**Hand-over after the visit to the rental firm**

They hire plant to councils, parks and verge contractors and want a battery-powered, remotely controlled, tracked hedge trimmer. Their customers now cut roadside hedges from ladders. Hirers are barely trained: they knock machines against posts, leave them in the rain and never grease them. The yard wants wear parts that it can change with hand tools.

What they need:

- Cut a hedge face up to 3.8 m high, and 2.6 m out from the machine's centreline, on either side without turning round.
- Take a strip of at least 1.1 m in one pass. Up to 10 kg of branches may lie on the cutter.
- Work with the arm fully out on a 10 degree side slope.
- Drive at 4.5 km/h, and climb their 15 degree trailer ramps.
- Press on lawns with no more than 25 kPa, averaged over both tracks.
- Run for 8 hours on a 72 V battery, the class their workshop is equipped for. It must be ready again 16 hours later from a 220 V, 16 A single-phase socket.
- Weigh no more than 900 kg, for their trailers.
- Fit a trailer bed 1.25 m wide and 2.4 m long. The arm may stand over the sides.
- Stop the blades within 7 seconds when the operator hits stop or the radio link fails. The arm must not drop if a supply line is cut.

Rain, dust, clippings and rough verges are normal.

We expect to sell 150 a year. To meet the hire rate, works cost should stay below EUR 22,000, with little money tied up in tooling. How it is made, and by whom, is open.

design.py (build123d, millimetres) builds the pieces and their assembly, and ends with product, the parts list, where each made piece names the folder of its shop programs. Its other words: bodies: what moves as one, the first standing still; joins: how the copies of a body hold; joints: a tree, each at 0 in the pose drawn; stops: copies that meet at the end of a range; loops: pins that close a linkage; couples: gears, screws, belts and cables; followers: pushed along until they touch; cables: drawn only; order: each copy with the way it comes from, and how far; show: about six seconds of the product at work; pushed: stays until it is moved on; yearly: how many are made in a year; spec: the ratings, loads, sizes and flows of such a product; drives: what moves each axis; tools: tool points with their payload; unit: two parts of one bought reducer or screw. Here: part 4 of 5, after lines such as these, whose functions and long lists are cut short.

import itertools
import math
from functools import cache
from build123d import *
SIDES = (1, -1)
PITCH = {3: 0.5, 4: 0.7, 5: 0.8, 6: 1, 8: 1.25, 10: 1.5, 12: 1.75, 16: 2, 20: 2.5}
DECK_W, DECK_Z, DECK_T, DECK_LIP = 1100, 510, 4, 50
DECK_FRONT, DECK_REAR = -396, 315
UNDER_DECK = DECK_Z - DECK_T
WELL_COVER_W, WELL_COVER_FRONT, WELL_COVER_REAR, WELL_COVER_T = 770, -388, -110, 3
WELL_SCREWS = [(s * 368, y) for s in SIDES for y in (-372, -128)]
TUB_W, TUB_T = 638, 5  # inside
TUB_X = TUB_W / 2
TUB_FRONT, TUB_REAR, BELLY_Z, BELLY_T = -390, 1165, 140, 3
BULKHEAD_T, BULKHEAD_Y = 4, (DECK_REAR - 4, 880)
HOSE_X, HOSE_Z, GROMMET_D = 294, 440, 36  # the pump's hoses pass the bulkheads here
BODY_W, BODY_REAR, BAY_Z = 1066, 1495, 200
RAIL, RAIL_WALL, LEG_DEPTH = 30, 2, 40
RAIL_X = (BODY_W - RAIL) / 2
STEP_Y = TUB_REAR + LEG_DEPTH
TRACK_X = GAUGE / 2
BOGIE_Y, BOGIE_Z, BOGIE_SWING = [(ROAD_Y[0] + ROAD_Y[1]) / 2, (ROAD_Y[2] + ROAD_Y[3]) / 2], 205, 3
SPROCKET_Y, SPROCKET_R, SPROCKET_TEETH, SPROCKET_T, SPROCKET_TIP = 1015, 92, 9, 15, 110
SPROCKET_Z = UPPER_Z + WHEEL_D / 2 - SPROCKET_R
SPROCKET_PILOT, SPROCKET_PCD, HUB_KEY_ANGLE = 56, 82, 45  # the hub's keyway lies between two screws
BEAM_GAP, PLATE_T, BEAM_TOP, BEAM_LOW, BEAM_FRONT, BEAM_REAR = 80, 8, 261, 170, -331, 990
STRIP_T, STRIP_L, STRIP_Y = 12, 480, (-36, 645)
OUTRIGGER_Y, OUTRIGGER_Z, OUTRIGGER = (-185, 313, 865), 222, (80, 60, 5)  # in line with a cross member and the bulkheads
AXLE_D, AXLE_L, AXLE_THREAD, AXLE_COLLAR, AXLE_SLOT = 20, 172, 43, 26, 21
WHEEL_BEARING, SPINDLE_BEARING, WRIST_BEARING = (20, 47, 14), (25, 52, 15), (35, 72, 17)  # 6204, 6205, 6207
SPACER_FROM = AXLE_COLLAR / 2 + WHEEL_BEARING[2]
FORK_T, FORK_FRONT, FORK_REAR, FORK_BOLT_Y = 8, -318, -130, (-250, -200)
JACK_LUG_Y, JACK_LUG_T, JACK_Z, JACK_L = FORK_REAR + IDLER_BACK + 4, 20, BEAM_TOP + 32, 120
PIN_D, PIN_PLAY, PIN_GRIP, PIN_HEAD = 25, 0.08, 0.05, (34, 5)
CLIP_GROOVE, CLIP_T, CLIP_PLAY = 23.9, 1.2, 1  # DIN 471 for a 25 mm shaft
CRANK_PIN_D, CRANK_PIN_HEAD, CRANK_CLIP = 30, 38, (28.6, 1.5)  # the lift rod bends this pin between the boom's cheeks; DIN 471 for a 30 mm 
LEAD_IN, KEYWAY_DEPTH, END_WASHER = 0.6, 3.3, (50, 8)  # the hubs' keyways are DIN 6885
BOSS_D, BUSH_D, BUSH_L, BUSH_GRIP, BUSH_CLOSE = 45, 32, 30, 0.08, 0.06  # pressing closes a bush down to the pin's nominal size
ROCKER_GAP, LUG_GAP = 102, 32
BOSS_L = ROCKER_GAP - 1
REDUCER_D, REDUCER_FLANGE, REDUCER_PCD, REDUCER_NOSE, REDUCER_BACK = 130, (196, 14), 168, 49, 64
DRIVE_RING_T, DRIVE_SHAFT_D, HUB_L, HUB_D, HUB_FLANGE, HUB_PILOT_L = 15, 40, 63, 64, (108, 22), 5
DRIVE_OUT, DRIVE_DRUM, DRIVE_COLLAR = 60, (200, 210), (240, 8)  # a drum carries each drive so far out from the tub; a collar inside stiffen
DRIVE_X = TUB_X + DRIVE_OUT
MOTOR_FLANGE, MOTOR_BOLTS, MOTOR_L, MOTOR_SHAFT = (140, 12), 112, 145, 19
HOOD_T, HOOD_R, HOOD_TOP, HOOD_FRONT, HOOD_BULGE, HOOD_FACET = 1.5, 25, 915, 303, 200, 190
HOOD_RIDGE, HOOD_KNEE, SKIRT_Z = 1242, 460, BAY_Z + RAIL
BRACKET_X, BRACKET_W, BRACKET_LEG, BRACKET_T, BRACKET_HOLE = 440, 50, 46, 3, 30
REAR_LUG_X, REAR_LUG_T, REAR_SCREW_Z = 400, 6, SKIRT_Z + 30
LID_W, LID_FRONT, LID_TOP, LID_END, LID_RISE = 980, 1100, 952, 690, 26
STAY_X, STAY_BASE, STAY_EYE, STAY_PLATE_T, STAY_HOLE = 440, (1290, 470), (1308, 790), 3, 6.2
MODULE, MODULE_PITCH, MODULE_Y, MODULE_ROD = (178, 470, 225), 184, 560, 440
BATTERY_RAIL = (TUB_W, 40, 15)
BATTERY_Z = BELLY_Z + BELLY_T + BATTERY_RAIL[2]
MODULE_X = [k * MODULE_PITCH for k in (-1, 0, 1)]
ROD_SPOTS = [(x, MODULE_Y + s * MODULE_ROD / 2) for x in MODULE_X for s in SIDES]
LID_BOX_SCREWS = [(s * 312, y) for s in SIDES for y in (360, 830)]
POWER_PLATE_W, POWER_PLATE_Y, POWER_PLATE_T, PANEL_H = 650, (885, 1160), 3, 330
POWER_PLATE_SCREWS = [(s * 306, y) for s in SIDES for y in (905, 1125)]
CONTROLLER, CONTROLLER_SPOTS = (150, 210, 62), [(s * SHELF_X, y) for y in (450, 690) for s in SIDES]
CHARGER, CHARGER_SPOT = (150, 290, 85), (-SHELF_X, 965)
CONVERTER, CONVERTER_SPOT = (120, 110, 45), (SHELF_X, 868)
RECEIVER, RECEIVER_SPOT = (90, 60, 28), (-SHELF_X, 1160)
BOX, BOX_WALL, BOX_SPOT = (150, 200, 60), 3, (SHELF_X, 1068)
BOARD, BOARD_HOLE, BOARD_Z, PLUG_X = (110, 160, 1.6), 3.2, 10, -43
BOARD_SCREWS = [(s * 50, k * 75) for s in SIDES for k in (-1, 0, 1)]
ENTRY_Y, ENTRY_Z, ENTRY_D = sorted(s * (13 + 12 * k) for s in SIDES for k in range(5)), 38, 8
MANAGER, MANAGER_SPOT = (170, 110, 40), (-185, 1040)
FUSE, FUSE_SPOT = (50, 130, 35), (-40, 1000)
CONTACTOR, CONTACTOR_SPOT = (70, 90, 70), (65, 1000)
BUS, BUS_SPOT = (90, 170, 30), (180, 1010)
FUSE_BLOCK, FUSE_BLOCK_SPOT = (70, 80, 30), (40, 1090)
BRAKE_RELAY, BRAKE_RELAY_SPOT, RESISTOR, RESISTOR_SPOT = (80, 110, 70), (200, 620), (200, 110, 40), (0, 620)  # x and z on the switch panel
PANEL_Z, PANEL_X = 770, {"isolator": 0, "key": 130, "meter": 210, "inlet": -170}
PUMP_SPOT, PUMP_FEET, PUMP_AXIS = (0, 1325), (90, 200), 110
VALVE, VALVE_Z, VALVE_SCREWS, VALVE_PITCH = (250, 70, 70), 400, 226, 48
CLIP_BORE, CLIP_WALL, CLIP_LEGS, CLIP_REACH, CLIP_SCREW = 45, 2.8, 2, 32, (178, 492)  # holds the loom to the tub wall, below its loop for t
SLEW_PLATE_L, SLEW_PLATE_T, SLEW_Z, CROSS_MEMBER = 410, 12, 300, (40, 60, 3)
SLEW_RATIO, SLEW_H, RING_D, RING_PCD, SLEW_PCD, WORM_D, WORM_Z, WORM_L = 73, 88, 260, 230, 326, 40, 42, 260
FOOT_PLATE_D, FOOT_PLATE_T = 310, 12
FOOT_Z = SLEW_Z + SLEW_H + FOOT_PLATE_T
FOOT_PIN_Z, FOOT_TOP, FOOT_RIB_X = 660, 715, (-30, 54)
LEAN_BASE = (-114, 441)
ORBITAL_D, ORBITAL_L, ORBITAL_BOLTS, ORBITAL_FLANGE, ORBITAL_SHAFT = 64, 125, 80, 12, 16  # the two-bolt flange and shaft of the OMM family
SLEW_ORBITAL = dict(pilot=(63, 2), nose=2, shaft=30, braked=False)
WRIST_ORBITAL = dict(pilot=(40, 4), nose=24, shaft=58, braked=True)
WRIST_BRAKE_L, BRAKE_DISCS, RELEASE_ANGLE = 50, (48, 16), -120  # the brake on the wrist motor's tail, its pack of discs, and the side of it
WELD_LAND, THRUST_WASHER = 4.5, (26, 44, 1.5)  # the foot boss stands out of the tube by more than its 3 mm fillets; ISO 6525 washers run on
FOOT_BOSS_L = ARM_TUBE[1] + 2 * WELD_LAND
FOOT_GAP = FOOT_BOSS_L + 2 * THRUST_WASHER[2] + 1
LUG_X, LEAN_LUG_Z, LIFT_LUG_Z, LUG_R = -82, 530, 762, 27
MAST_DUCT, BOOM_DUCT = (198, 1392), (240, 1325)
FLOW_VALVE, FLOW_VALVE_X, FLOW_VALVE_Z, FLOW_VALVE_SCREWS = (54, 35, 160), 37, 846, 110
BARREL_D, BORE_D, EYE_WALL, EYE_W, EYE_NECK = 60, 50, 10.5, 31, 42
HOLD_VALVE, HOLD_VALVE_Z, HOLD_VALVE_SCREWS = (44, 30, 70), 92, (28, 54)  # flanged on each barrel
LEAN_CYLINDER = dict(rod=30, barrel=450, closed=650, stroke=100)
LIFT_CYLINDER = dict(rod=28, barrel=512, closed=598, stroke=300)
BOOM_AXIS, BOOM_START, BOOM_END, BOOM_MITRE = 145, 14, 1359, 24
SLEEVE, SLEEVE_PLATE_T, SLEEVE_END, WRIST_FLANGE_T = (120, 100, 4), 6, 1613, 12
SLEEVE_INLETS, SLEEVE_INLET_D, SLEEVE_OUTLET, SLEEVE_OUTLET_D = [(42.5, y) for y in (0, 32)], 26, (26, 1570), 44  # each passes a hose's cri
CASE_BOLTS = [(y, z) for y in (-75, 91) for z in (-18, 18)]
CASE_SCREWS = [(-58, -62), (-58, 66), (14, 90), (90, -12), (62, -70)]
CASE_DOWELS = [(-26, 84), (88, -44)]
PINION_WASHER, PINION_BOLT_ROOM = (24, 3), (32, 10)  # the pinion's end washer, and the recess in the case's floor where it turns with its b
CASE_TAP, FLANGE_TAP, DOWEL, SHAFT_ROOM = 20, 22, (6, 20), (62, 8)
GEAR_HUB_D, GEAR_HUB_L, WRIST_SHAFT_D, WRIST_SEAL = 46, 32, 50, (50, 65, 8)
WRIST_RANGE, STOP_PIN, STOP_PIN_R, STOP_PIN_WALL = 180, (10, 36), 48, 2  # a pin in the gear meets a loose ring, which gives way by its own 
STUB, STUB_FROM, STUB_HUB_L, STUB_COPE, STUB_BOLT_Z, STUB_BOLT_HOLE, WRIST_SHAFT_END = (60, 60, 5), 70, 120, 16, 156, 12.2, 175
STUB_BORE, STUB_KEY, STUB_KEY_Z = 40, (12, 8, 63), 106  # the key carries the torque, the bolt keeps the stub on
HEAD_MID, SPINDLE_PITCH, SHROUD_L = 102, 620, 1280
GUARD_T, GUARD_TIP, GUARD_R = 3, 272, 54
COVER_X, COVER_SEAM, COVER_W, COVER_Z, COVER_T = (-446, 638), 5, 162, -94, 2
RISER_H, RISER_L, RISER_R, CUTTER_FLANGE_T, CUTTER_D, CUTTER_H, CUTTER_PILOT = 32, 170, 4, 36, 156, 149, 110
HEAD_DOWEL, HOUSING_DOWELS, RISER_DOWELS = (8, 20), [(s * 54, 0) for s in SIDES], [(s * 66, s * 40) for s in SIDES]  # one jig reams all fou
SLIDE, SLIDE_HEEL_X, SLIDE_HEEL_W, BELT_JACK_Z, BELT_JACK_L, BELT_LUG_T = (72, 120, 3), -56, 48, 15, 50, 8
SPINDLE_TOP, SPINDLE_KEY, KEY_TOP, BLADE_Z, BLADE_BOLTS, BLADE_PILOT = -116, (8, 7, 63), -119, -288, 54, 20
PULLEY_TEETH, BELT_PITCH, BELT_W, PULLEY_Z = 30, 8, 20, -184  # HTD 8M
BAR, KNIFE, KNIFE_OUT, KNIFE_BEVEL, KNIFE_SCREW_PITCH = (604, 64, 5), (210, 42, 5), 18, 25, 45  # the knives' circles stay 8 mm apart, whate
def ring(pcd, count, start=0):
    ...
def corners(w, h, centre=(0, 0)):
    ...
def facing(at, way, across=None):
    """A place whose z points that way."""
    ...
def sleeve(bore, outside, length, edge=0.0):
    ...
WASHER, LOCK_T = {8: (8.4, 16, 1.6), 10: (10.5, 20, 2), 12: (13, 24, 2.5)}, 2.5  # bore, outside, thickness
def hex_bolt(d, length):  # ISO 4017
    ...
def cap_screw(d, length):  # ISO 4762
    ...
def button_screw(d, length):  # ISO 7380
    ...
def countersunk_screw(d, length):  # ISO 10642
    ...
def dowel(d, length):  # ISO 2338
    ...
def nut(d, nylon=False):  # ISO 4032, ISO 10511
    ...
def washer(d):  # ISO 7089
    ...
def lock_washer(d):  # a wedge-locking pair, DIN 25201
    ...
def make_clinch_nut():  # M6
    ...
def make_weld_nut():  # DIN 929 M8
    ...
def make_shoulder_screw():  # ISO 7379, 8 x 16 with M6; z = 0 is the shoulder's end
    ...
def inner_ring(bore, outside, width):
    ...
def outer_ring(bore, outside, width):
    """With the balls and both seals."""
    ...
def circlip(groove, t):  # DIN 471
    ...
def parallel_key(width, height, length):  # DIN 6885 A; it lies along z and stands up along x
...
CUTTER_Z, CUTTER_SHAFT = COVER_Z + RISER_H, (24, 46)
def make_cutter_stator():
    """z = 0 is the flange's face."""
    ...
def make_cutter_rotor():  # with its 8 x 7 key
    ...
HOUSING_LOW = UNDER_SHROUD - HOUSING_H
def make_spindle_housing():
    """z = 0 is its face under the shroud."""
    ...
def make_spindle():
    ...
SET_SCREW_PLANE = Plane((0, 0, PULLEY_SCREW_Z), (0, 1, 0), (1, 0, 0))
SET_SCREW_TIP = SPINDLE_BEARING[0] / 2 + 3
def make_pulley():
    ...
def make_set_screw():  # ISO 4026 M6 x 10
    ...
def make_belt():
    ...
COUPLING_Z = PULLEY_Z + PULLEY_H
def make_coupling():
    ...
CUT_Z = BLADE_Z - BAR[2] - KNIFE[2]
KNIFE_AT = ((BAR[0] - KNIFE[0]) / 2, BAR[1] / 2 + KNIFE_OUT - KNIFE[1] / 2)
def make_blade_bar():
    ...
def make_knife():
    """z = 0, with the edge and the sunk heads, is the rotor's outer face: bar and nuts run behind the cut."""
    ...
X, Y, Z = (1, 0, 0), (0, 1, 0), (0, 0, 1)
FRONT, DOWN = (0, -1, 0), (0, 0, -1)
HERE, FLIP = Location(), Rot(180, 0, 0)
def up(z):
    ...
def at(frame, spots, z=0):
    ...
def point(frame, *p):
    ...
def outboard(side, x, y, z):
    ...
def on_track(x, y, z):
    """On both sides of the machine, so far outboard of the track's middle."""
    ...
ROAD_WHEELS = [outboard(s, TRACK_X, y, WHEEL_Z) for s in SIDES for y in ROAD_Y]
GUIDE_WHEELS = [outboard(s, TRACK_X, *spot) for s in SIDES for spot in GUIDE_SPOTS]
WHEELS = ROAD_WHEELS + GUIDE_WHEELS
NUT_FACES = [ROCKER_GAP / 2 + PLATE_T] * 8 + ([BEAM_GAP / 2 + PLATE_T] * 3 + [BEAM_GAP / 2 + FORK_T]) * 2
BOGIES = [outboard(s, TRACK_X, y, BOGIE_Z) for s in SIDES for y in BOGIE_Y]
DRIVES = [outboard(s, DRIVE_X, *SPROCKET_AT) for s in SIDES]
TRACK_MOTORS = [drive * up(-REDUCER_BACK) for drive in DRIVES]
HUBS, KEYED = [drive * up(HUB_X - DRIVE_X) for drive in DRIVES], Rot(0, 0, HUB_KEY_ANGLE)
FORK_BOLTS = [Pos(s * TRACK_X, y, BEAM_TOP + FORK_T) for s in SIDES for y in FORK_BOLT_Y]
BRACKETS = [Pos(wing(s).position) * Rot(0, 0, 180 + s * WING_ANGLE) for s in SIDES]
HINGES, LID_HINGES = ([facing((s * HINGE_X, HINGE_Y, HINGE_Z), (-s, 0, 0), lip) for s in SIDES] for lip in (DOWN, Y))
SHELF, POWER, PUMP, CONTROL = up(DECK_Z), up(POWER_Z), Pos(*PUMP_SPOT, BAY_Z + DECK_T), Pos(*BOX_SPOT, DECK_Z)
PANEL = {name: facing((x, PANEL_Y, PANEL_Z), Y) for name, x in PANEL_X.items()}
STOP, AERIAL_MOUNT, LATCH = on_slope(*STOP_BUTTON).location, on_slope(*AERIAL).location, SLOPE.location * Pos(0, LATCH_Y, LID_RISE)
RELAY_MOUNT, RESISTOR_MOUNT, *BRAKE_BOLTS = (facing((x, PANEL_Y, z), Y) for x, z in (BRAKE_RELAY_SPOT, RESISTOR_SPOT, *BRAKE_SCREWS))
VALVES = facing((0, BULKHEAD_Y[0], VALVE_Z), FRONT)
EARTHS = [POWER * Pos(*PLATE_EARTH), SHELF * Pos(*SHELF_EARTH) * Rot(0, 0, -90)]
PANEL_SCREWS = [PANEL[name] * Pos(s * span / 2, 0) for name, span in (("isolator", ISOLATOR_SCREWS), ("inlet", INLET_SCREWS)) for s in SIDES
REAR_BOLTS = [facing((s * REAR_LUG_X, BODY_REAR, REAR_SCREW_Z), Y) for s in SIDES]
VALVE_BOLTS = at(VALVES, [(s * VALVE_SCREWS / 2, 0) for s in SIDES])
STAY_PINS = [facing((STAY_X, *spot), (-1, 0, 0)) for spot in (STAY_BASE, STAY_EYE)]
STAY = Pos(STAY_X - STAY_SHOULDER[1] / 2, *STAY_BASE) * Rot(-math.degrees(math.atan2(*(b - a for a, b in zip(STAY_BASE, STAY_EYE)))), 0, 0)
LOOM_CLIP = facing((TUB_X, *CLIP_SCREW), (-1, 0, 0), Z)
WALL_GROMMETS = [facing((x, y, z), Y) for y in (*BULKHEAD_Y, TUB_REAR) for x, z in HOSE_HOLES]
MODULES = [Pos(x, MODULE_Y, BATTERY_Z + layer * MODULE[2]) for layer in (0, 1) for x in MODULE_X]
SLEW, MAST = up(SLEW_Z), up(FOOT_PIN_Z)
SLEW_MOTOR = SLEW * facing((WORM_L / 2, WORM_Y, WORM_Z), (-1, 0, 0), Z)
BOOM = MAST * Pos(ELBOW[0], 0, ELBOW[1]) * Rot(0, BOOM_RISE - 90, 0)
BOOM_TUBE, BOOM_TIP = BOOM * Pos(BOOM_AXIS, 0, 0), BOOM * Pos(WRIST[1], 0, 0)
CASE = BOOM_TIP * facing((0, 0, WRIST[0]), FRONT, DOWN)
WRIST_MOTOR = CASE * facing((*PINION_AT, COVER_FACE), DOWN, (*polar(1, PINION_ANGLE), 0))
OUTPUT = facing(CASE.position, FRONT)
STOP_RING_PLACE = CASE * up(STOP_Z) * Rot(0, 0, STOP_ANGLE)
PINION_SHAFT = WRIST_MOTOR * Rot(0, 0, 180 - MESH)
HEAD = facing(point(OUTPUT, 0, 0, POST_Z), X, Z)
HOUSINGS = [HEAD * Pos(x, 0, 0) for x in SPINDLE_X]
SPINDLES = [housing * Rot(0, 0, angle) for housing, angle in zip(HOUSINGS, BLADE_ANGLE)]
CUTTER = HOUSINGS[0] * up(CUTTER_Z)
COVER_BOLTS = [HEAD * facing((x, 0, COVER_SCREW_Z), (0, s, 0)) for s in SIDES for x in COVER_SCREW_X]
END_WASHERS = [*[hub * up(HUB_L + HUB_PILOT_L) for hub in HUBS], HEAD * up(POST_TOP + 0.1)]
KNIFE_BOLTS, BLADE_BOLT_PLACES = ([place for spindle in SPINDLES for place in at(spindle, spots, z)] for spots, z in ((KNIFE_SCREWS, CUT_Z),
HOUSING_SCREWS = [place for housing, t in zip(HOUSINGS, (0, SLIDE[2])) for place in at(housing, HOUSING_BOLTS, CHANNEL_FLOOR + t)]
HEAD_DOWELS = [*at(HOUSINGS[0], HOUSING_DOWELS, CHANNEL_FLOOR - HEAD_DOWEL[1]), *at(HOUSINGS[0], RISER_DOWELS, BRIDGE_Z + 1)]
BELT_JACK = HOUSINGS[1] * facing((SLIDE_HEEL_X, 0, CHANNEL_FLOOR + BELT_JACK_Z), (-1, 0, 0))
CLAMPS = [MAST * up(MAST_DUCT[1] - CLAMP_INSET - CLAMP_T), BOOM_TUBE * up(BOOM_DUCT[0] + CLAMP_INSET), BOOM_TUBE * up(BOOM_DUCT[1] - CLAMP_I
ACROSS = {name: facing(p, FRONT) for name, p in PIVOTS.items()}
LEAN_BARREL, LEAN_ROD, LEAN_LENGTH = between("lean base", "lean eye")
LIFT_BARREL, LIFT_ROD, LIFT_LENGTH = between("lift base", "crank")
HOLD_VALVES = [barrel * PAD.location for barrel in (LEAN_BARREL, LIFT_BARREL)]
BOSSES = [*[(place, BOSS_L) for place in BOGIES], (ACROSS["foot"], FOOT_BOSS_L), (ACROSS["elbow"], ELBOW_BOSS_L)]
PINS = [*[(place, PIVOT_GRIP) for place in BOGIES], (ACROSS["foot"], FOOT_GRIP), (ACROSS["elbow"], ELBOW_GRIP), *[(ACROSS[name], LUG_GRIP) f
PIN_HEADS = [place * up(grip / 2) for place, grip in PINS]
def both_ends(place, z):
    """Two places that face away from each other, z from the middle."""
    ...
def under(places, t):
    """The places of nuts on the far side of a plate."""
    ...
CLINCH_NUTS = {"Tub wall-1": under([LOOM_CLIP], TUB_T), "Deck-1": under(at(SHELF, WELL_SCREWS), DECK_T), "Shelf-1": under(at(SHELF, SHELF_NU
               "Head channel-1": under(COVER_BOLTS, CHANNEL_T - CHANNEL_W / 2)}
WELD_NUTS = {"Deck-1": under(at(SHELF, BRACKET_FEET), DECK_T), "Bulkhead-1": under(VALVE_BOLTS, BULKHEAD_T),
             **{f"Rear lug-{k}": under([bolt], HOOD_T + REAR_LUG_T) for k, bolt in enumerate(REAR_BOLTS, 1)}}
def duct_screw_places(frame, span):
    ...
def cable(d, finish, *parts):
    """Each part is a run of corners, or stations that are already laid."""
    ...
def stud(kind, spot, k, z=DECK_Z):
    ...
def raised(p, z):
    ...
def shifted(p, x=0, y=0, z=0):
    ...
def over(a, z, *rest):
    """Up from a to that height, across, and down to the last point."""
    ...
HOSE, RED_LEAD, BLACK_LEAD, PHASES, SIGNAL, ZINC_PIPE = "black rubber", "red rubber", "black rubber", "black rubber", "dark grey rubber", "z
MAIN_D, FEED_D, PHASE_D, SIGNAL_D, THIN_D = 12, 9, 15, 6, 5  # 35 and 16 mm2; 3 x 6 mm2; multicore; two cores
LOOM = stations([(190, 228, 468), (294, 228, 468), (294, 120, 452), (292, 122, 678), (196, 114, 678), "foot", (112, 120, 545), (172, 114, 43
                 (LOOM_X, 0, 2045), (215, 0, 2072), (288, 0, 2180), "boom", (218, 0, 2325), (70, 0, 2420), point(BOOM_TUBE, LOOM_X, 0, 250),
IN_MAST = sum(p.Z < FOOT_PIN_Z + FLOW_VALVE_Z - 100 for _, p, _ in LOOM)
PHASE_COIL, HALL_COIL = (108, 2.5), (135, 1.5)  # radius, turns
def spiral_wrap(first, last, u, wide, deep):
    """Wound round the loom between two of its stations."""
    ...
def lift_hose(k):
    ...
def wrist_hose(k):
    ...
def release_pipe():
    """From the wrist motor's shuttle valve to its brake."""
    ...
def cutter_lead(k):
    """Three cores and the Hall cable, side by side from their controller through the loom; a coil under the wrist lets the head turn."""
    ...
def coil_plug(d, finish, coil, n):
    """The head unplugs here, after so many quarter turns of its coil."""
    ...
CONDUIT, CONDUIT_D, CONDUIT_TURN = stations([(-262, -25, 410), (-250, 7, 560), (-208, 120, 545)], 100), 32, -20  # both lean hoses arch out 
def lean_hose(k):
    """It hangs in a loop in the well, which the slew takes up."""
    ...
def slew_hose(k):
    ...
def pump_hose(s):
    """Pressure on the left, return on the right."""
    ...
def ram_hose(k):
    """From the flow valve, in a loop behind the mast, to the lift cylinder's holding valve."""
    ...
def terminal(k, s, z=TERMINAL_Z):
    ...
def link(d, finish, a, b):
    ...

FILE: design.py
def entry(k, *run):
    """From a terminal of the control board, out through its entry."""
    inside = point(CONTROL, PLUG_X, ENTRY_Y[k], BOARD_Z + BOARD[2])
    return [inside, raised(inside, DECK_Z + ENTRY_Z), (BOX_SPOT[0] - BOX[0] / 2 - 26, inside[1], DECK_Z + ENTRY_Z), (BOX_SPOT[0] - BOX[0] / 2 - 26, inside[1], run[0][2]), *run]


def down_to(p, z):
    return [raised(p, z), p]


def behind(device, depth, x=0, y=0, reach=45):
    """The last two corners of a lead to the back of a panel device."""
    return [point(device, x, y, -depth - reach), point(device, x, y, -depth)]


def track_cables(k):
    s, (x, y) = SIDES[k], DROP_HOLES[k]
    motor, box = stud("controller", CONTROLLER_SPOTS[2 + k], 2), (s * (DRIVE_X - REDUCER_BACK - 70), SPROCKET_Y - MOTOR_BOX + 14, SPROCKET_Z + 25)
    brake = (s * (DRIVE_X - REDUCER_BACK - MOTOR_L - BRAKE[1] / 2), SPROCKET_Y, SPROCKET_Z + BRAKE[0] / 2)
    drop = lambda dx, dy, end: [(x + dx, y + dy, 460), raised(end, 375), end]
    return [cable(PHASE_D, PHASES, [*over(motor, 657, (x, y - 8))[:-1], *drop(0, -8, box)]),
            cable(SIGNAL_D, SIGNAL, [*over(stud("controller", CONTROLLER_SPOTS[2 + k], 4), 672, (x + s * 10, y + 6))[:-1], *drop(s * 10, 6, shifted(box, s * 18))]),
            cable(THIN_D, SIGNAL, entry(1 + k, *([] if k == 0 else [(100, 1130, 850)]), (x - s * 8, y + 10, (610, 850)[k]), *drop(-s * 8, 10, brake)))]


def power_leads():
    controllers = [[stud("controller", spot, pole) for spot in CONTROLLER_SPOTS] for pole in (0, 1)]
    bus = [[stud("bus", BUS_SPOT, 6 * pole + k, POWER_Z) for k in range(6)] for pole in (0, 1)]
    fuse, small, contactor, manager = ([stud(kind, spot, k, POWER_Z) for k in range(len(STUDS[kind]))] for kind, spot in (("fuse", FUSE_SPOT), ("fuse block", FUSE_BLOCK_SPOT), ("contactor", CONTACTOR_SPOT), ("manager", MANAGER_SPOT)))
    minus_, plus = terminal(0, -1), terminal(5, 1)
    return [
        *[link(MAIN_D, "orange rubber", terminal(k, 1), terminal(k + 1, -1)) for k in range(5)],  # each module's plus to the next one's minus: 6 x 12.8 V
        cable(MAIN_D, RED_LEAD, [plus, shifted(plus, y=45), (190, 905, 622), (fuse[0][0], 905, 622), *down_to(fuse[0], 622)]),
        cable(MAIN_D, BLACK_LEAD, [minus_, shifted(minus_, y=44), (-268, minus_[1] + 44, 430), (-268, minus_[1] + 44, 622), *down_to(manager[0], 622)]),
        cable(MAIN_D, RED_LEAD, [fuse[1], raised(fuse[1], PANEL_Z - 70), *behind(PANEL["isolator"], 45, -8)]),
        cable(MAIN_D, RED_LEAD, [contactor[0], raised(contactor[0], PANEL_Z - 70), *behind(PANEL["isolator"], 45, 8)]),
        cable(MAIN_D, RED_LEAD, over(contactor[1], 640, (120, 975), bus[0][4])), cable(MAIN_D, BLACK_LEAD, over(manager[1], 622, (-50, 1138), (120, 1138), bus[1][5])),
        *[cable(FEED_D, finish, over(bus[pole][way_], 660 + 24 * way_ + 12 * (pole == (k % 2 == 0)), controllers[pole][k]))
          for pole, finish in enumerate((RED_LEAD, BLACK_LEAD)) for way_, k in enumerate((0, 1, 2, 3))],
        cable(THIN_D, RED_LEAD, [*behind(PANEL["isolator"], 45, 8, -10, 25)[::-1], *down_to(small[3], PANEL_Z + 10)]), cable(THIN_D, RED_LEAD, over(small[2], 800, stud("converter", CONVERTER_SPOT, 0))),
        cable(THIN_D, BLACK_LEAD, over(bus[1][4], 600, (330, 900), stud("converter", CONVERTER_SPOT, 1))),
        *[cable(3, finish, [end, raised(end, PANEL_Z), *behind(PANEL["meter"], 48, x, reach=20)]) for finish, end, x in ((RED_LEAD, bus[0][5], -4), (BLACK_LEAD, shifted(bus[1][4], 5), 4))],
        cable(7, RED_LEAD, over(stud("charger", CHARGER_SPOT, 1), 655, (-110, 1060), small[0])), cable(7, RED_LEAD, over(small[1], 600, shifted(fuse[1], 9))),
        cable(7, BLACK_LEAD, over(stud("charger", CHARGER_SPOT, 2), 640, (-200, 980), shifted(manager[1], -9))),
        cable(9, BLACK_LEAD, [*behind(PANEL["inlet"], INLET_DEEP)[::-1], *down_to(stud("charger", CHARGER_SPOT, 0), PANEL_Z)]),
        *[cable(3, "green rubber", [*behind(PANEL["inlet"], INLET_DEEP, x, reach=15)[::-1], *[point(lug, out, 0, z) for out, z in ((40, rise), (40, 2.5), (19, 2.5))]]) for lug, x, rise in zip(EARTHS, (10, -10), (90, 200))],
    ]


def signal_leads():
    bus = [stud("controller", CONTROLLER_SPOTS[k], 3) for k in (2, 0, 1, 3)]
    manager, valves, sense = stud("manager", MANAGER_SPOT, 2, POWER_Z), (SECTION_X[3], BULKHEAD_Y[0] - VALVE[1] / 2, VALVE_Z + VALVE[2] / 2 + COIL_L), [terminal(k, 0, 60 + 60 * (k > 2)) for k in (3, 4, 5, 2, 1, 0)]
    return [
        cable(SIGNAL_D, SIGNAL, entry(0, *down_to(stud("converter", CONVERTER_SPOT, 2), 610))),
        cable(SIGNAL_D, SIGNAL, entry(3, (375, 1020, 790), *down_to(bus[0], 790))), *[cable(SIGNAL_D, SIGNAL, over(shifted(a, 6), z, *via, shifted(b, -6))) for a, b, z, via in zip(bus, bus[1:], (610, 800, 610), ([(480, 520)], [], [(-370, 520)]))],
        cable(SIGNAL_D, SIGNAL, over(shifted(bus[-1], 6), 630, stud("charger", CHARGER_SPOT, 3))),
        cable(7, SIGNAL, entry(4, (270, 1045, 815), (230, 290, 815), *down_to(valves, 700))),
        cable(THIN_D, SIGNAL, entry(5, (200, 1090, 830), *down_to(stud("contactor", CONTACTOR_SPOT, 2, POWER_Z), 830))),
        cable(SIGNAL_D, SIGNAL, entry(6, (0, 1080, 865), *down_to(manager, 865))),
        cable(THIN_D, SIGNAL, entry(7, (0, 1110, 880), *down_to(stud("receiver", RECEIVER_SPOT, 0), 880))),
        cable(THIN_D, SIGNAL, entry(8, (230, 1075, 720), *behind(PANEL["key"], 48, reach=35))),
        cable(THIN_D, SIGNAL, entry(9, (345, 1220, 600), *behind(STOP, 48, reach=22))),
        cable(THIN_D, SIGNAL, [*down_to(stud("receiver", RECEIVER_SPOT, 1), 590)[::-1], *behind(AERIAL_MOUNT, 48, reach=30)]),  # coaxial
        cable(SIGNAL_D, SIGNAL, [*over(shifted(manager, -8), 600, (-160, 900))[:-1], (sense[0][0] + 28, sense[0][1] + 25, 600), shifted(sense[0], y=25), sense[0]]),
        *[link(THIN_D, SIGNAL, shifted(a, z=-8), shifted(b, z=8)) for a, b in zip(sense, sense[1:])],
    ]


def brake_leads():
    """The brake relay's contacts lie across the cutter's phases, and its coil across the contactor's."""
    feed, load, coil = (point(RELAY_MOUNT, *spot, BRAKE_RELAY[2] + STUD_H) for spot in STUDS["brake relay"])
    phases, contactor, resistor = stud("controller", CONTROLLER_SPOTS[0], 2), stud("contactor", CONTACTOR_SPOT, 2, POWER_Z), point(RESISTOR_MOUNT, *STUDS["resistor"][0], RESISTOR[2] + STUD_H)
    return [cable(PHASE_D, PHASES, [phases, (phases[0] + 30, phases[1], 700), (495, 520, 700), (495, 1235, 700), (345, 1295, 660), shifted(feed, y=55), feed]),
            cable(PHASE_D, PHASES, [load, shifted(load, y=55), raised((resistor[0], load[1] + 55), resistor[2]), resistor]),
            cable(THIN_D, SIGNAL, [shifted(contactor, 4), (contactor[0] + 30, contactor[1], 690), (340, 1135, 690), (340, 1265, 690), shifted(coil, y=25), coil])]


def coil_leads():
    """The valves' cable goes on from coil to coil, over their ends, and leaves one core at each."""
    y, upper, lower = BULKHEAD_Y[0] - VALVE[1] / 2, *(VALVE_Z + s * (VALVE[2] / 2 + COIL_L - 16) for s in SIDES)
    side, out, ends = SECTION_X[0] - COIL_D / 2, -VALVE[0] / 2 - 20, [VALVE_Z + s * (VALVE[2] / 2 + COIL_L) for s in SIDES]
    return [*[cable(SIGNAL_D, SIGNAL, over((a + 4, y - 8, z), z + s * 24, (b - 4, y - 8, z))) for s, z in zip(SIDES, ends) for a, b in zip(SECTION_X, SECTION_X[1:])],
            cable(THIN_D, SIGNAL, [(side, y, upper), (out, y + 14, upper), (out, y + 14, lower), (side, y, lower)])]


def pump_cables():
    box = point(PUMP, -220, 0, PUMP_AXIS + 88)
    return [cable(d, finish, over(stud("controller", CONTROLLER_SPOTS[1], k), z, (x, 560), (x, 1240), shifted(box, dx))) for d, finish, k, z, x, dx in ((PHASE_D, PHASES, 2, 640, -490, 10), (SIGNAL_D, SIGNAL, 4, 655, -512, -18))]


CABLES = [*power_leads(), *signal_leads(), *track_cables(0), *track_cables(1), *coil_leads(), *pump_cables(), *brake_leads(),
          *[cutter_lead(k) for k in range(4)], coil_plug(22, "yellow plastic", PHASE_COIL, 5), coil_plug(14, "black plastic", HALL_COIL, 4), release_pipe(),
          *[pump_hose(s) for s in SIDES], *[hose(k) for hose in (lean_hose, slew_hose, wrist_hose, lift_hose, ram_hose) for k in (0, 1)],
          cable(CONDUIT_D, "#5b6168 plastic", CONDUIT), spiral_wrap(5, IN_MAST - 2, 0, 25, 18), spiral_wrap(IN_MAST + 1, len(LOOM) - 3, -0.5, 18, 17)]


if __name__ == "__main__":
    built = cache(lambda make: make())
    assembly = Compound(children=[
        HERE * make_belly(),  # Belly-1
        *[Pos(s * (TUB_X + TUB_T / 2), 0, 0) * built(make_tub_wall) for s in SIDES],  # Tub wall
        *[Pos(0, y, 0) * built(make_bulkhead) for y in BULKHEAD_Y],  # Bulkhead
        up(SLEW_Z - SLEW_PLATE_T) * make_slew_plate(),  # Slew plate-1
        *[facing((-TUB_X, s * (SLEW_PLATE_L / 2 - 5), SLEW_Z - SLEW_PLATE_T - CROSS_MEMBER[1] / 2), X) * built(make_cross_member) for s in SIDES],  # Cross member
        *[place * built(make_slew_stop) for place in at(SLEW, STOP_SPOTS)],  # Slew stop
        *[Pos(0, MODULE_Y - s * MODULE_ROD / 2, BELLY_Z + BELLY_T) * built(make_battery_rail) for s in SIDES],  # Battery rail
        *[drive * built(make_drive_ring) for drive in DRIVES],  # Drive ring
        *[drive * up(TUB_T - DRIVE_OUT) * built(make_drive_drum) for drive in DRIVES],  # Drive drum
        *[drive * up(-DRIVE_OUT - DRIVE_COLLAR[1]) * built(make_drive_collar) for drive in DRIVES],  # Drive collar
        HERE * make_deck(),  # Deck-1
        HERE * make_nose(),  # Nose-1
        *[Pos(s * (DECK_W - DECK_T) / 2, 0, 0) * built(make_nose_cheek) for s in SIDES],  # Nose cheek
        up(UNDER_DECK) * make_shelf(),  # Shelf-1
        *[facing((s * RAIL_X, DECK_REAR, UNDER_DECK - RAIL / 2), Y) * built(make_side_rail) for s in SIDES],  # Side rail
        *[Pos(s * RAIL_X, TUB_REAR + LEG_DEPTH / 2, BAY_Z) * built(make_leg) for s in SIDES],  # Leg
        *[facing((s * RAIL_X, STEP_Y, BAY_Z + RAIL / 2), Y) * built(make_skirt_rail) for s in SIDES],  # Skirt rail
        facing((RAIL - BODY_W / 2, BODY_REAR - RAIL / 2, BAY_Z + RAIL / 2), X) * make_rear_rail(),  # Rear rail-1
        HERE * make_bay_floor(),  # Bay floor-1
        *[facing((s * REAR_LUG_X, BODY_REAR - HOOD_T, SKIRT_Z), FRONT) * built(make_rear_lug) for s in SIDES],  # Rear lug
        *[place * built(make_clinch_nut) for places in CLINCH_NUTS.values() for place in places],  # Clinch nut
        *[place * built(make_weld_nut) for places in WELD_NUTS.values() for place in places],  # Weld nut
        SHELF * make_well_cover(),  # Well cover-1
        *[place * button_screw(6, 12) for place in at(SHELF, WELL_SCREWS, WELL_COVER_T)],  # Well screw

        *[outboard(s, TUB_X + TUB_T, y, OUTRIGGER_Z) * built(make_outrigger) for s in SIDES for y in OUTRIGGER_Y],  # Outrigger
        *[place * built(make_inner_track_plate) for place in on_track(-(BEAM_GAP + PLATE_T) / 2, 0, 0)],  # Inner track plate
        *[place * built(make_outer_track_plate) for place in on_track((BEAM_GAP + PLATE_T) / 2, 0, 0)],  # Outer track plate
        *[place * built(make_front_beam_strip) for place in on_track(0, STRIP_Y[0], BEAM_TOP - STRIP_T)],  # Front beam strip
        *[place * built(make_rear_beam_strip) for place in on_track(0, STRIP_Y[1], BEAM_TOP - STRIP_T)],  # Rear beam strip
        *[place * Rot(90, 0, 0) * built(make_jack_lug) for place in on_track(0, JACK_LUG_Y + JACK_LUG_T, BEAM_TOP)],  # Jack lug
        *[place * built(make_fork_base) for place in on_track(0, 0, 0)],  # Fork base
        *[Pos(s * (TRACK_X + k * (BEAM_GAP + FORK_T) / 2), 0, 0) * built(make_fork_arm) for s in SIDES for k in SIDES],  # Fork arm
        *[place * washer(12) for place in FORK_BOLTS],  # Fork washer
        *[place * up(WASHER[12][2]) * hex_bolt(12, 25) for place in FORK_BOLTS],  # Fork bolt
        *[place * Rot(-90, 0, 0) * hex_bolt(16, JACK_L) for place in on_track(0, FORK_REAR + JACK_L, JACK_Z)],  # Jack screw
        *[place * Rot(-90, 0, 0) * nut(16) for place in on_track(0, JACK_LUG_Y + JACK_LUG_T, JACK_Z)],  # Jack nut
        *[Pos(s * (TRACK_X + k * (ROCKER_GAP + PLATE_T) / 2), y, BOGIE_Z) * built(make_rocker) for s in SIDES for y in BOGIE_Y for k in SIDES],  # Rocker
        *[place * built(make_wheel) for place in ROAD_WHEELS],  # Road wheel
        *[place * built(make_wheel) for place in GUIDE_WHEELS],  # Guide wheel
        *[place * built(make_axle) for place in WHEELS],  # Axle
        *[end * inner_ring(*WHEEL_BEARING) for place in WHEELS for end in both_ends(place, AXLE_COLLAR / 2)],  # Wheel bearing inner ring
        *[end * outer_ring(*WHEEL_BEARING) for place in WHEELS for end in both_ends(place, AXLE_COLLAR / 2)],  # Wheel bearing outer ring
        *[end * built(make_long_spacer) for place in ROAD_WHEELS for end in both_ends(place, SPACER_FROM)],  # Long spacer
        *[end * built(make_short_spacer) for place in GUIDE_WHEELS for end in both_ends(place, SPACER_FROM)],  # Short spacer
        *[end * nut(20, True) for place, face in zip(WHEELS, NUT_FACES) for end in both_ends(place, face)],  # Axle nut
        *[place * built(make_track) for place in on_track(0, 0, 0)],  # Track

        *[place * up(-BOSS_L / 2) * built(make_pivot_boss) for place in BOGIES],  # Pivot boss
        ACROSS["foot"] * up(-FOOT_BOSS_L / 2) * make_foot_boss(),  # Foot boss-1
        ACROSS["elbow"] * up(-ELBOW_BOSS_L / 2) * make_elbow_boss(),  # Elbow boss-1
        *[end * built(make_pivot_bush) for place, length in BOSSES for end in both_ends(place, length / 2 - 0.5 - BUSH_L)],  # Pivot bush
        *[end * sleeve(*THRUST_WASHER) for end in both_ends(ACROSS["foot"], FOOT_GAP / 2 - THRUST_WASHER[2])],  # Thrust washer
        *[place * built(make_pivot_pin) for place in PIN_HEADS[:4]],  # Pivot pin
        PIN_HEADS[4] * make_foot_pin(),  # Foot pin-1
        PIN_HEADS[5] * make_elbow_pin(),  # Elbow pin-1
        *[place * built(make_cylinder_pin) for place in PIN_HEADS[6:]],  # Cylinder pin
        *[place * up(-grip / 2 - CLIP_PLAY - 0.05 - CLIP_T) * circlip(CLIP_GROOVE, CLIP_T) for place, grip in PINS],  # Pin circlip
        ACROSS["crank"] * up(ELBOW_GRIP / 2) * make_crank_pin(),  # Crank pin-1
        ACROSS["crank"] * up(-ELBOW_GRIP / 2 - CLIP_PLAY - 0.05 - CRANK_CLIP[1]) * circlip(*CRANK_CLIP),  # Crank circlip-1
        *[place * built(make_grease_nipple) for place in [*[head * up(PIN_HEAD[1]) for head in PIN_HEADS], LIFT_ROD * EYE_NIPPLE.location]],  # Grease nipple

        *[place * built(make_reducer_housing) for place in DRIVES],  # Reducer housing
        *[place * KEYED * built(make_reducer_output) for place in DRIVES],  # Reducer output
        *[place * built(make_reducer_input) for place in DRIVES],  # Reducer input
        *[place * cap_screw(10, 30) for drive in DRIVES for place in at(drive * FLIP, REDUCER_BOLTS, REDUCER_FLANGE[1])],  # Reducer screw
        *[place * built(make_track_stator) for place in TRACK_MOTORS],  # Track motor stator
        *[place * built(make_track_rotor) for place in TRACK_MOTORS],  # Track motor rotor
        *[place * built(make_track_brake) for place in TRACK_MOTORS],  # Track motor brake
        *[place * cap_screw(8, 25) for motor in TRACK_MOTORS for place in at(motor * FLIP, corners(MOTOR_BOLTS, MOTOR_BOLTS), MOTOR_FLANGE[1])],  # Track motor screw
        *[drive * KEYED * Pos(DRIVE_SHAFT_D / 2 - 5, 0, DRIVE_KEY_Z) * parallel_key(*DRIVE_KEY) for drive in DRIVES],  # Hub key
        *[place * KEYED * built(make_sprocket_hub) for place in HUBS],  # Sprocket hub
        *[place * up(HUB_L) * built(make_sprocket) for place in HUBS],  # Sprocket
        *[place * cap_screw(12, 35) for hub in HUBS for place in at(hub, ring(SPROCKET_PCD, 4), HUB_L + SPROCKET_T)],  # Sprocket screw
        *[place * built(make_end_washer) for place in END_WASHERS],  # End washer
        *[place * up(END_WASHER[1]) * lock_washer(12) for place in END_WASHERS],  # End lock washer
        *[place * up(END_WASHER[1] + LOCK_T) * hex_bolt(12, 30) for place in END_WASHERS],  # End bolt

        HERE * make_hood_shell(),  # Hood shell-1
        HERE * make_hood_front(),  # Hood front-1
        HERE * make_hood_back(),  # Hood back-1
        SLOPE.location * make_hatch_collar(),  # Hatch collar-1
        *[place * built(make_hood_bracket) for place in BRACKETS],  # Hood bracket
        *[place * hex_bolt(8, 16) for place in [*[wing(s) * Pos(0, BRACKET_HOLE, BRACKET_T) for s in SIDES], *at(SHELF, BRACKET_FEET, BRACKET_T), *REAR_BOLTS]],  # Hood bolt
        *[wing(s) * Pos(0, BRACKET_HOLE, -HOOD_T) * FLIP * nut(8, True) for s in SIDES],  # Hood nut
        HERE * make_lid(),  # Lid-1
        *[Pos(s * (LID_W + HOOD_T) / 2, 0, 0) * built(make_lid_cheek) for s in SIDES],  # Lid cheek
        *[place * built(make_hinge_pin_half) for place in HINGES],  # Hinge pin half
        *[place * built(make_hinge_socket_half) for place in LID_HINGES],  # Hinge socket half
        LATCH * make_latch_housing(),  # Latch housing-1
        LATCH * make_latch_handle(),  # Latch handle-1
        LATCH * make_latch_cam(),  # Latch cam-1
        Pos(STAY_X, 0, 0) * make_stay_rib(),  # Stay rib-1
        Pos(STAY_X, 0, 0) * make_stay_lug(),  # Stay lug-1
        STAY * make_stay_tube(),  # Stay tube-1
        STAY * up(stay_length(0)) * make_stay_rod(),  # Stay rod-1
        *[place * built(make_shoulder_screw) for place in STAY_PINS],  # Stay screw
        *[place * nut(6, True) for place in under(STAY_PINS, STAY_PLATE_T)],  # Stay nut

        *[place * built(make_battery_module) for place in MODULES],  # Battery module
        *[place * built(make_tie_rod) for place in at(HERE, ROD_SPOTS, BELLY_Z + BELLY_T + 2 + TIE_ROD_L)],  # Tie rod
        *[place * nut(10, True) for place in at(HERE, ROD_SPOTS, BATTERY_Z + 2 * MODULE[2])],  # Tie rod nut
        HERE * make_battery_cover(),  # Battery cover-1
        HERE * make_power_plate(),  # Power plate-1
        *[place * cap_screw(6, 10) for place in at(SHELF, LID_BOX_SCREWS, HOOD_T)],  # Cover screw
        *[place * cap_screw(6, 12) for place in at(POWER, POWER_PLATE_SCREWS)],  # Power plate screw
        *[place * built(make_motor_controller) for place in at(SHELF, CONTROLLER_SPOTS)],  # Motor controller
        SHELF * Pos(*CHARGER_SPOT) * make_charger(),  # Charger-1
        SHELF * Pos(*CONVERTER_SPOT) * make_converter(),  # Converter-1
        SHELF * Pos(*RECEIVER_SPOT) * make_receiver(),  # Radio receiver-1
        POWER * Pos(*MANAGER_SPOT) * make_battery_manager(),  # Battery manager-1
        POWER * Pos(*FUSE_SPOT) * make_main_fuse(),  # Main fuse-1
        POWER * Pos(*FUSE_BLOCK_SPOT) * make_fuse_block(),  # Fuse block-1
        POWER * Pos(*CONTACTOR_SPOT) * make_contactor(),  # Contactor-1
        POWER * Pos(*BUS_SPOT) * make_bus_block(),  # Bus block-1
        *[place * cap_screw(6, 12) for place in [*at(SHELF, SHELF_SCREWS, UNIT_FLANGE), *at(POWER, SWITCHGEAR_SCREWS, UNIT_FLANGE)]],  # Unit screw
        RELAY_MOUNT * make_brake_relay(),  # Brake relay-1
        RESISTOR_MOUNT * make_brake_resistor(),  # Brake resistor-1
        *[place * up(UNIT_FLANGE) * cap_screw(6, 12) for place in BRAKE_BOLTS],  # Brake unit screw
        *[place * built(make_earth_lug) for place in EARTHS],  # Earth lug
        *[place * up(1) * built(make_toothed_washer) for place in EARTHS],  # Earth lock washer
        *[place * up(1.7) * cap_screw(6, 10) for place in EARTHS],  # Earth screw
        CONTROL * make_control_box(),  # Control box-1
        CONTROL * up(BOX[2]) * make_control_box_lid(),  # Control box lid-1
        *[place * cap_screw(4, 16) for place in at(CONTROL, BOX_LID_SCREWS, BOX[2] + BOX_LID_T)],  # Box screw
        CONTROL * up(BOARD_Z) * make_control_board(),  # Control board-1
        *[place * cap_screw(3, 8) for place in at(CONTROL, BOARD_SCREWS, BOARD_Z + BOARD[2])],  # Board screw
        PANEL["isolator"] * make_isolator(),  # Isolator-1
        PANEL["inlet"] * make_charging_inlet(),  # Charging inlet-1
        *[place * up(4) * cap_screw(4, 12) for place in PANEL_SCREWS],  # Panel screw
        *[place * nut(4, True) for place in under(PANEL_SCREWS, POWER_PLATE_T)],  # Panel lock nut
        PANEL["key"] * make_key_switch(),  # Key switch-1
        PANEL["meter"] * make_voltmeter(),  # Voltmeter-1
        STOP * make_stop_button(),  # Stop button-1
        AERIAL_MOUNT * make_aerial(),  # Aerial-1

        *[place * FLIP * up(t) * built(make_panel_nut) for place, t in ((PANEL["key"], POWER_PLATE_T), (PANEL["meter"], POWER_PLATE_T), (STOP, HOOD_T), (AERIAL_MOUNT, HOOD_T), (LATCH, HOOD_T))],  # Panel nut
        PUMP * make_pump_unit(),  # Pump unit-1
        *[place * hex_bolt(8, 25) for place in at(PUMP, corners(*PUMP_FEET), PUMP_FOOT_T)],  # Pump bolt
        *[place * nut(8, True) for place in under(at(PUMP, corners(*PUMP_FEET)), DECK_T)],  # Pump nut
        VALVES * make_valve_block(),  # Valve block-1
        *[place * up(VALVE[1]) * cap_screw(8, 80) for place in VALVE_BOLTS],  # Valve screw
        LOOM_CLIP * make_loom_clip(),  # Loom clip-1
        LOOM_CLIP * up(CLIP_LEGS) * cap_screw(6, 12),  # Loom clip screw-1

        *[place * grommet(GROMMET_D, BULKHEAD_T) for place in WALL_GROMMETS],  # Hose grommet
        *[place * grommet(DROP_D, POWER_PLATE_T) for place in at(SHELF, DROP_HOLES)],  # Cable grommet

        SLEW * make_slew_housing(),  # Slew housing-1
        SLEW * make_slew_ring(),  # Slew ring-1
        SLEW_MOTOR * make_slew_worm(),  # Slew worm-1
        *[place * cap_screw(12, 30) for place in at(SLEW, SLEW_BOLTS, SLEW_FLANGE_T)],  # Slew screw
        SLEW_MOTOR * orbital_motor(**SLEW_ORBITAL),  # Slew motor-1
        SLEW_MOTOR * orbital_shaft(**SLEW_ORBITAL),  # Slew motor shaft-1
        WRIST_MOTOR * orbital_motor(**WRIST_ORBITAL),  # Wrist motor-1
        PINION_SHAFT * orbital_shaft(**WRIST_ORBITAL),  # Wrist motor shaft-1
        WRIST_MOTOR * make_wrist_brake(),  # Wrist brake-1
        *[place * cap_screw(8, 25) for motor in (SLEW_MOTOR, WRIST_MOTOR) for place in at(motor * FLIP, ORBITAL_EARS, ORBITAL_FLANGE)],  # Orbital motor screw
        *[place * FLIP * up(length) * built(make_drain_cap) for place, length in ((SLEW_MOTOR, ORBITAL_L), (WRIST_MOTOR, ORBITAL_L + WRIST_BRAKE_L))],  # Drain cap
        up(FOOT_Z - FOOT_PLATE_T) * make_foot_plate(),  # Foot plate-1
        *[place * cap_screw(12, 35) for place in at(HERE, ring(RING_PCD, 8), FOOT_Z)],  # Foot screw
        *[Pos(0, s * (FOOT_GAP + PLATE_T) / 2, 0) * built(make_foot_cheek) for s in SIDES],  # Foot cheek
        *[Pos(x, s * (FOOT_GAP / 2 + PLATE_T), FOOT_Z) * Rot(0, 0, 90 - s * 90) * built(make_foot_rib) for s in SIDES for x in FOOT_RIB_X],  # Foot rib
        Pos(20, 0, FOOT_Z) * make_foot_web(),  # Foot web-1
        *[Pos(LEAN_BASE[0], s * (LUG_GAP + PLATE_T) / 2, LEAN_BASE[1]) * built(make_foot_lug) for s in SIDES],  # Foot lug

        MAST * make_mast_tube(),  # Mast tube-1
        *[MAST * Pos(0, s * HEAD_PLATE_Y, 0) * built(make_mast_head_plate) for s in SIDES],  # Mast head plate
        MAST * make_mast_cap(),  # Mast cap-1
        MAST * make_lug_doubler(),  # Lug doubler-1
        *[MAST * Pos(LUG_X, s * (LUG_GAP + PLATE_T) / 2, z) * turn * built(make_mast_lug) for z, turn in ((LEAN_LUG_Z, HERE), (LIFT_LUG_Z, FLIP)) for s in SIDES],  # Mast lug
        MAST * make_mast_duct(),  # Mast duct-1
        MAST * make_flow_valve(),  # Flow valve-1
        *[MAST * facing((DUCT_SCREW_X, ARM_WIDE + FLOW_VALVE[1], z), Y) * cap_screw(4, 40) for z in FLOW_SCREW_Z],  # Flow valve screw
        *[place * built(make_holding_valve) for place in HOLD_VALVES],  # Holding valve
        *[place * cap_screw(6, 40) for valve in HOLD_VALVES for place in at(valve, PAD_SCREWS, HOLD_VALVE[1])],  # Holding valve screw
        LEAN_BARREL * cylinder_barrel(**LEAN_CYLINDER),  # Lean barrel-1
        LEAN_BARREL * cylinder_gland(**LEAN_CYLINDER),  # Lean gland-1
        LEAN_ROD * cylinder_rod(**LEAN_CYLINDER),  # Lean rod-1
        LIFT_BARREL * cylinder_barrel(**LIFT_CYLINDER),  # Lift barrel-1
        LIFT_BARREL * cylinder_gland(**LIFT_CYLINDER),  # Lift gland-1
        LIFT_ROD * make_lift_rod(),  # Lift rod-1
        *[end * built(make_rod_spacer) for end in both_ends(ACROSS["crank"], EYE_W / 2 + 0.25)],  # Rod spacer

        BOOM_TUBE * make_boom_tube(),  # Boom tube-1
        *[BOOM * Pos(0, s * (ARM_WIDE + PLATE_T / 2), 0) * built(make_boom_cheek) for s in SIDES],  # Boom cheek
        BOOM * Pos(BOOM_BACK, 0, mitre_z(BOOM_BACK)) * Rot(0, -BOOM_MITRE, 0) * make_boom_cap(),  # Boom cap-1
        BOOM_TUBE * make_boom_duct(),  # Boom duct-1
        *[place * button_screw(4, 6) for place in [*duct_screw_places(MAST, MAST_DUCT), *duct_screw_places(BOOM_TUBE, BOOM_DUCT)]],  # Duct screw
        *[place * built(make_loom_clamp) for place in CLAMPS],  # Loom clamp
        BOOM_TIP * up(BOOM_END) * make_sleeve_plate(),  # Sleeve plate-1
        *[place * built(make_hose_bush) for place in at(BOOM_TIP, SLEEVE_INLETS, BOOM_END)],  # Hose bush
        BOOM_TIP * make_sleeve(),  # Sleeve-1
        BOOM_TIP * facing((SLEEVE_OUTLET[0], -SLEEVE[1] / 2, SLEEVE_OUTLET[1]), Y) * grommet(SLEEVE_OUTLET_D, SLEEVE[2]),  # Sleeve grommet-1
        BOOM_TIP * up(SLEEVE_END) * make_wrist_flange(),  # Wrist flange-1

        CASE * make_gearcase(),  # Gearcase-1
        *[BOOM_TIP * Pos(*p, SLEEVE_END) * FLIP * cap_screw(10, 30) for p in CASE_BOLTS],  # Gearcase bolt
        CASE * make_gearcase_cover(),  # Gearcase cover-1
        *[place * cap_screw(8, 45) for place in at(CASE, CASE_SCREWS, COVER_FACE)],  # Gearcase screw
        *[place * dowel(*DOWEL) for place in at(CASE, CASE_DOWELS, CASE_FACE - 9)],  # Dowel
        OUTPUT * make_wrist_shaft(),  # Wrist shaft-1
        *[OUTPUT * up(z) * inner_ring(*WRIST_BEARING) for z in (CASE_FACE, REAR_BEARING_Z)],  # Wrist bearing inner ring
        *[CASE * up(z) * outer_ring(*WRIST_BEARING) for z in (CASE_FACE, REAR_BEARING_Z)],  # Wrist bearing outer ring
        OUTPUT * up(REAR_BEARING_Z - WRIST_CLIP[1]) * circlip(*WRIST_CLIP),  # Wrist circlip-1
        CASE * up(COVER_FACE - WRIST_SEAL[2]) * sleeve(WRIST_SHAFT_D - 0.08, *WRIST_SEAL[1:], 0.5),  # Wrist seal-1
        OUTPUT * Pos(WRIST_BEARING[0] / 2 - 5, 0, CASE_FACE - GEAR_HUB_L / 2) * parallel_key(*WRIST_KEY),  # Gear key-1
        OUTPUT * up(CASE_FACE - GEAR_HUB_L) * make_wrist_gear(),  # Wrist gear-1
        PINION_SHAFT * up(PINION_SEAT) * make_wrist_pinion(),  # Wrist pinion-1
        PINION_SHAFT * up(PINION_SEAT + PINION_W) * make_pinion_washer(),  # Pinion washer-1
        PINION_SHAFT * up(PINION_SEAT + PINION_W + PINION_WASHER[1]) * lock_washer(6),  # Pinion lock washer-1
        PINION_SHAFT * up(PINION_SEAT + PINION_W + PINION_WASHER[1] + LOCK_T) * hex_bolt(6, 16),  # Pinion bolt-1
        OUTPUT * Pos(STOP_PIN_R, 0, STOP_Z + 1) * make_stop_pin(),  # Stop pin-1
        STOP_RING_PLACE * make_stop_ring(),  # Stop ring-1
        OUTPUT * Pos(STUB_BORE / 2 - 5, 0, STUB_KEY_Z) * parallel_key(*STUB_KEY),  # Stub key-1
        OUTPUT * make_stub_hub(),  # Stub hub-1
        OUTPUT * make_stub(),  # Stub-1
        OUTPUT * facing((0, STUB[0] / 2, STUB_BOLT_Z), Y) * hex_bolt(12, 80),  # Stub bolt-1
        OUTPUT * facing((0, -STUB[0] / 2, STUB_BOLT_Z), FRONT) * nut(12, True),  # Stub nut-1
        HEAD * up(POST_FOOT) * make_post(),  # Post-1
        HEAD * up(POST_PLATE_Z) * make_swivel_flange(),  # Swivel flange-1

        HEAD * up(COVER_Z) * make_post_plate(),  # Post plate-1
        HEAD * up(POST_PLATE_Z) * make_swivel_pin(),  # Swivel pin-1
        *[place * washer(10) for place in at(HEAD, SWIVEL_SCREWS, POST_FOOT)],  # Swivel washer
        *[place * hex_bolt(10, 20) for place in at(HEAD, SWIVEL_SCREWS, POST_FOOT + WASHER[10][2])],  # Swivel bolt
        *[place * hex_bolt(10, 25) for place in at(HEAD, BRIDGE_SPOTS, POST_PLATE_Z)],  # Post bolt
        HEAD * make_shroud(),  # Shroud-1
        *[HEAD * Pos(HEAD_MID + s * (SHROUD_L + GUARD_T) / 2, 0, 0) * built(make_end_guard) for s in SIDES],  # End guard
        HEAD * make_head_channel(),  # Head channel-1
        HEAD * up(BRIDGE_Z) * make_bridge(),  # Bridge-1
        HEAD * make_long_cover(),  # Long cover-1
        HEAD * make_short_cover(),  # Short cover-1
        *[place * up(COVER_W / 2) * hex_bolt(6, 10) for place in COVER_BOLTS],  # Belt cover bolt
        HOUSINGS[0] * up(COVER_Z) * make_motor_riser(),  # Motor riser-1
        CUTTER * make_cutter_stator(),  # Cutter motor stator-1
        SPINDLES[0] * up(CUTTER_Z) * make_cutter_rotor(),  # Cutter motor rotor-1
        *[place * cap_screw(10, 80) for place in at(CUTTER, BRIDGE_SPOTS, CUTTER_FLANGE_T)],  # Cutter motor screw
        SPINDLES[0] * up(COUPLING_Z) * make_coupling(),  # Coupling-1
        *[place * up(UNDER_SHROUD) * built(make_spindle_housing) for place in HOUSINGS],  # Spindle housing
        *[place * washer(8) for place in HOUSING_SCREWS],  # Housing washer
        *[place * up(WASHER[8][2]) * cap_screw(8, 25) for place in HOUSING_SCREWS],  # Housing screw
        *[place * dowel(*HEAD_DOWEL) for place in HEAD_DOWELS],  # Head dowel
        HOUSINGS[1] * up(CHANNEL_FLOOR) * make_belt_slide(),  # Belt slide-1
        HOUSINGS[1] * Pos(BELT_LUG_X, 0, CHANNEL_FLOOR) * make_belt_lug(),  # Belt lug-1
        BELT_JACK * up(BELT_JACK_L) * hex_bolt(8, BELT_JACK_L),  # Belt jack screw-1
        BELT_JACK * up(SLIDE_HEEL_X - BELT_LUG_X + BELT_LUG_T) * nut(8),  # Belt jack nut-1
        *[place * built(make_spindle) for place in SPINDLES],  # Spindle
        *[place * up(z) * inner_ring(*SPINDLE_BEARING) for place in SPINDLES for z in (HOUSING_LOW, UNDER_SHROUD - SPINDLE_BEARING[2])],  # Spindle bearing inner ring
        *[place * up(z) * outer_ring(*SPINDLE_BEARING) for place in HOUSINGS for z in (HOUSING_LOW, UNDER_SHROUD - SPINDLE_BEARING[2])],  # Spindle bearing outer ring
        *[place * up(UNDER_SHROUD) * circlip(CLIP_GROOVE, CLIP_T) for place in SPINDLES],  # Spindle circlip
        *[place * Pos(SPINDLE_BEARING[0] / 2 - 4, 0, KEY_TOP - SPINDLE_KEY[2] / 2) * parallel_key(*SPINDLE_KEY) for place in SPINDLES],  # Spindle key
        *[place * up(PULLEY_Z) * built(make_pulley) for place in SPINDLES],  # Pulley
        *[place * up(PULLEY_Z) * SET_SCREW_PLANE.location * up(SET_SCREW_TIP + 10) * built(make_set_screw) for place in SPINDLES],  # Set screw
        HEAD * up(PULLEY_Z + 3) * make_belt(),  # Belt-1
        *[place * up(BLADE_Z - BAR[2]) * built(make_blade_bar) for place in SPINDLES],  # Blade bar
        *[place * FLIP * lock_washer(10) for place in BLADE_BOLT_PLACES],  # Blade lock washer
        *[place * hex_bolt(10, 20) for place in under(BLADE_BOLT_PLACES, LOCK_T)],  # Blade bolt
        *[spindle * Rot(0, 0, turn) * Pos(*KNIFE_AT, CUT_Z) * built(make_knife) for spindle in SPINDLES for turn in (0, 180)],  # Knife
        *[place * FLIP * countersunk_screw(6, 20) for place in KNIFE_BOLTS],  # Knife screw
        *[place * up(BAR[2] + KNIFE[2]) * nut(6, True) for place in KNIFE_BOLTS],  # Knife nut
    ])


# ================================================================ The product
BLACK, GREEN, GREY, DARK, RED, ZINC = "#1d1f21 paint", "#2fd02a paint", "#a6a9ad paint", "#4b5052 paint", "#c9222b paint", "zinc steel"
S235, S355, DC01, C45, ALLOY, ALUMINIUM = "mild steel S235", "structural steel S355", "steel DC01", "steel C45", "alloy steel 42CrMo4", "aluminium 6061-T6"


def made(material, finish, *names, **more):
    return {name: {"folder": name.lower().replace(" ", "_"), "material": material, "finish": finish, **more} for name in names}


def bought(what, finish, grams, material="steel", **more):
    return {"bought": what, "finish": finish, "material": material, "grams": grams, **more}


def standard(what, *names):
    return {name: {"bought": what} for name in names}


def some(name, *numbers):
    return [f"{name}-{k}" for k in numbers]


def run(name, last, first=1):
    return some(name, *range(first, last + 1))


def nth(name, k, count=2):
    """The copies that belong to the k-th of several like units."""
    return run(name, k * count, (k - 1) * count + 1)


def gland_thread(cylinder, male):
    return threaded(BORE_D, 1.5, cylinder["barrel"] - 2 * GLAND_L, cylinder["barrel"] - GLAND_L, male)


def ones(*names):
    return [f"{name}-1" for name in names]


REDUCER, TRACK_MOTOR = "planetary reducer 23:1, 400 N m, with output bearings and oil seal", "brushless motor 72 V 2 kW 3000 rpm with Hall sensors and 24 V spring brake"
SLEW_DRIVE, ORBITAL = "slewing drive, enclosed worm gearbox 73:1, 260 ring, self-locking", "orbital hydraulic motor 50 cm3, 46 N m, shaft 16"
BRAKED_ORBITAL = f"{ORBITAL}, with output bearings, shuttle valve and a 50 N m multi-disc spring brake that lifts at 20 bar"
LID_LATCH, LID_STAY = "quarter-turn latch with T-handle and detents, 22 mm hole, cam 40, grip 28", "telescopic friction stay, 150 N against closing, 318 to 572 between eyes"
LEAN_RAM, LIFT_RAM = "hydraulic cylinder 50/30 x 100 with valve pad, eyes 25, 180 bar", "hydraulic cylinder 50/28 x 300 with valve pad, eyes 25 and 30, 180 bar"
PAD_THREADS = tapped(6, PAD_SCREWS, 0, -PAD_TAP, PAD)
CUTTER_MOTOR, ENCLOSURE, HINGE = "brushless motor 72 V 3 kW 3000 rpm with Hall sensors, IP65", "enclosure 200 x 150 x 65, IP65, with membrane entries", "weld-on hinge 12 x 100"
PANEL_THREAD = threaded(22, 1.5, 0, -16)

PIECES = {
    **made(S235, BLACK, "Belly", "Bulkhead", "Slew plate", "Cross member", "Slew stop", "Drive ring", "Drive drum", "Drive collar", "Deck", "Nose", "Nose cheek", "Shelf", "Side rail", "Leg", "Skirt rail", "Rear rail",
           "Bay floor", "Rear lug", "Well cover", "Outrigger", "Front beam strip", "Rear beam strip", "Hood bracket"),
    **made(S235, BLACK, "Battery rail", threads=tapped(10, [(x, 0) for x in MODULE_X], 0, BATTERY_RAIL[2])), **made(S235, BLACK, "Jack lug", threads=tapped(16, [(0, JACK_Z - BEAM_TOP)], 0, JACK_LUG_T)),
    **made(S355, BLACK, "Tub wall", "Inner track plate", "Outer track plate", "Rocker", "Fork base", "Fork arm"),
    **made("cast iron", RED, "Road wheel", folder="wheel"), **made("cast iron", BLACK, "Guide wheel", folder="wheel"),
    **made(C45, ZINC, "Axle", threads=[*threaded(AXLE_D, PITCH[AXLE_D], AXLE_L / 2 - AXLE_THREAD, AXLE_L / 2), *threaded(AXLE_D, PITCH[AXLE_D], -AXLE_L / 2, AXLE_THREAD - AXLE_L / 2)]),
    **made("free-cutting steel 11SMnPb30", ZINC, "Long spacer", "Short spacer"), **made("free-cutting steel 11SMnPb30", "#b8a36a zinc steel", "Rod spacer"),
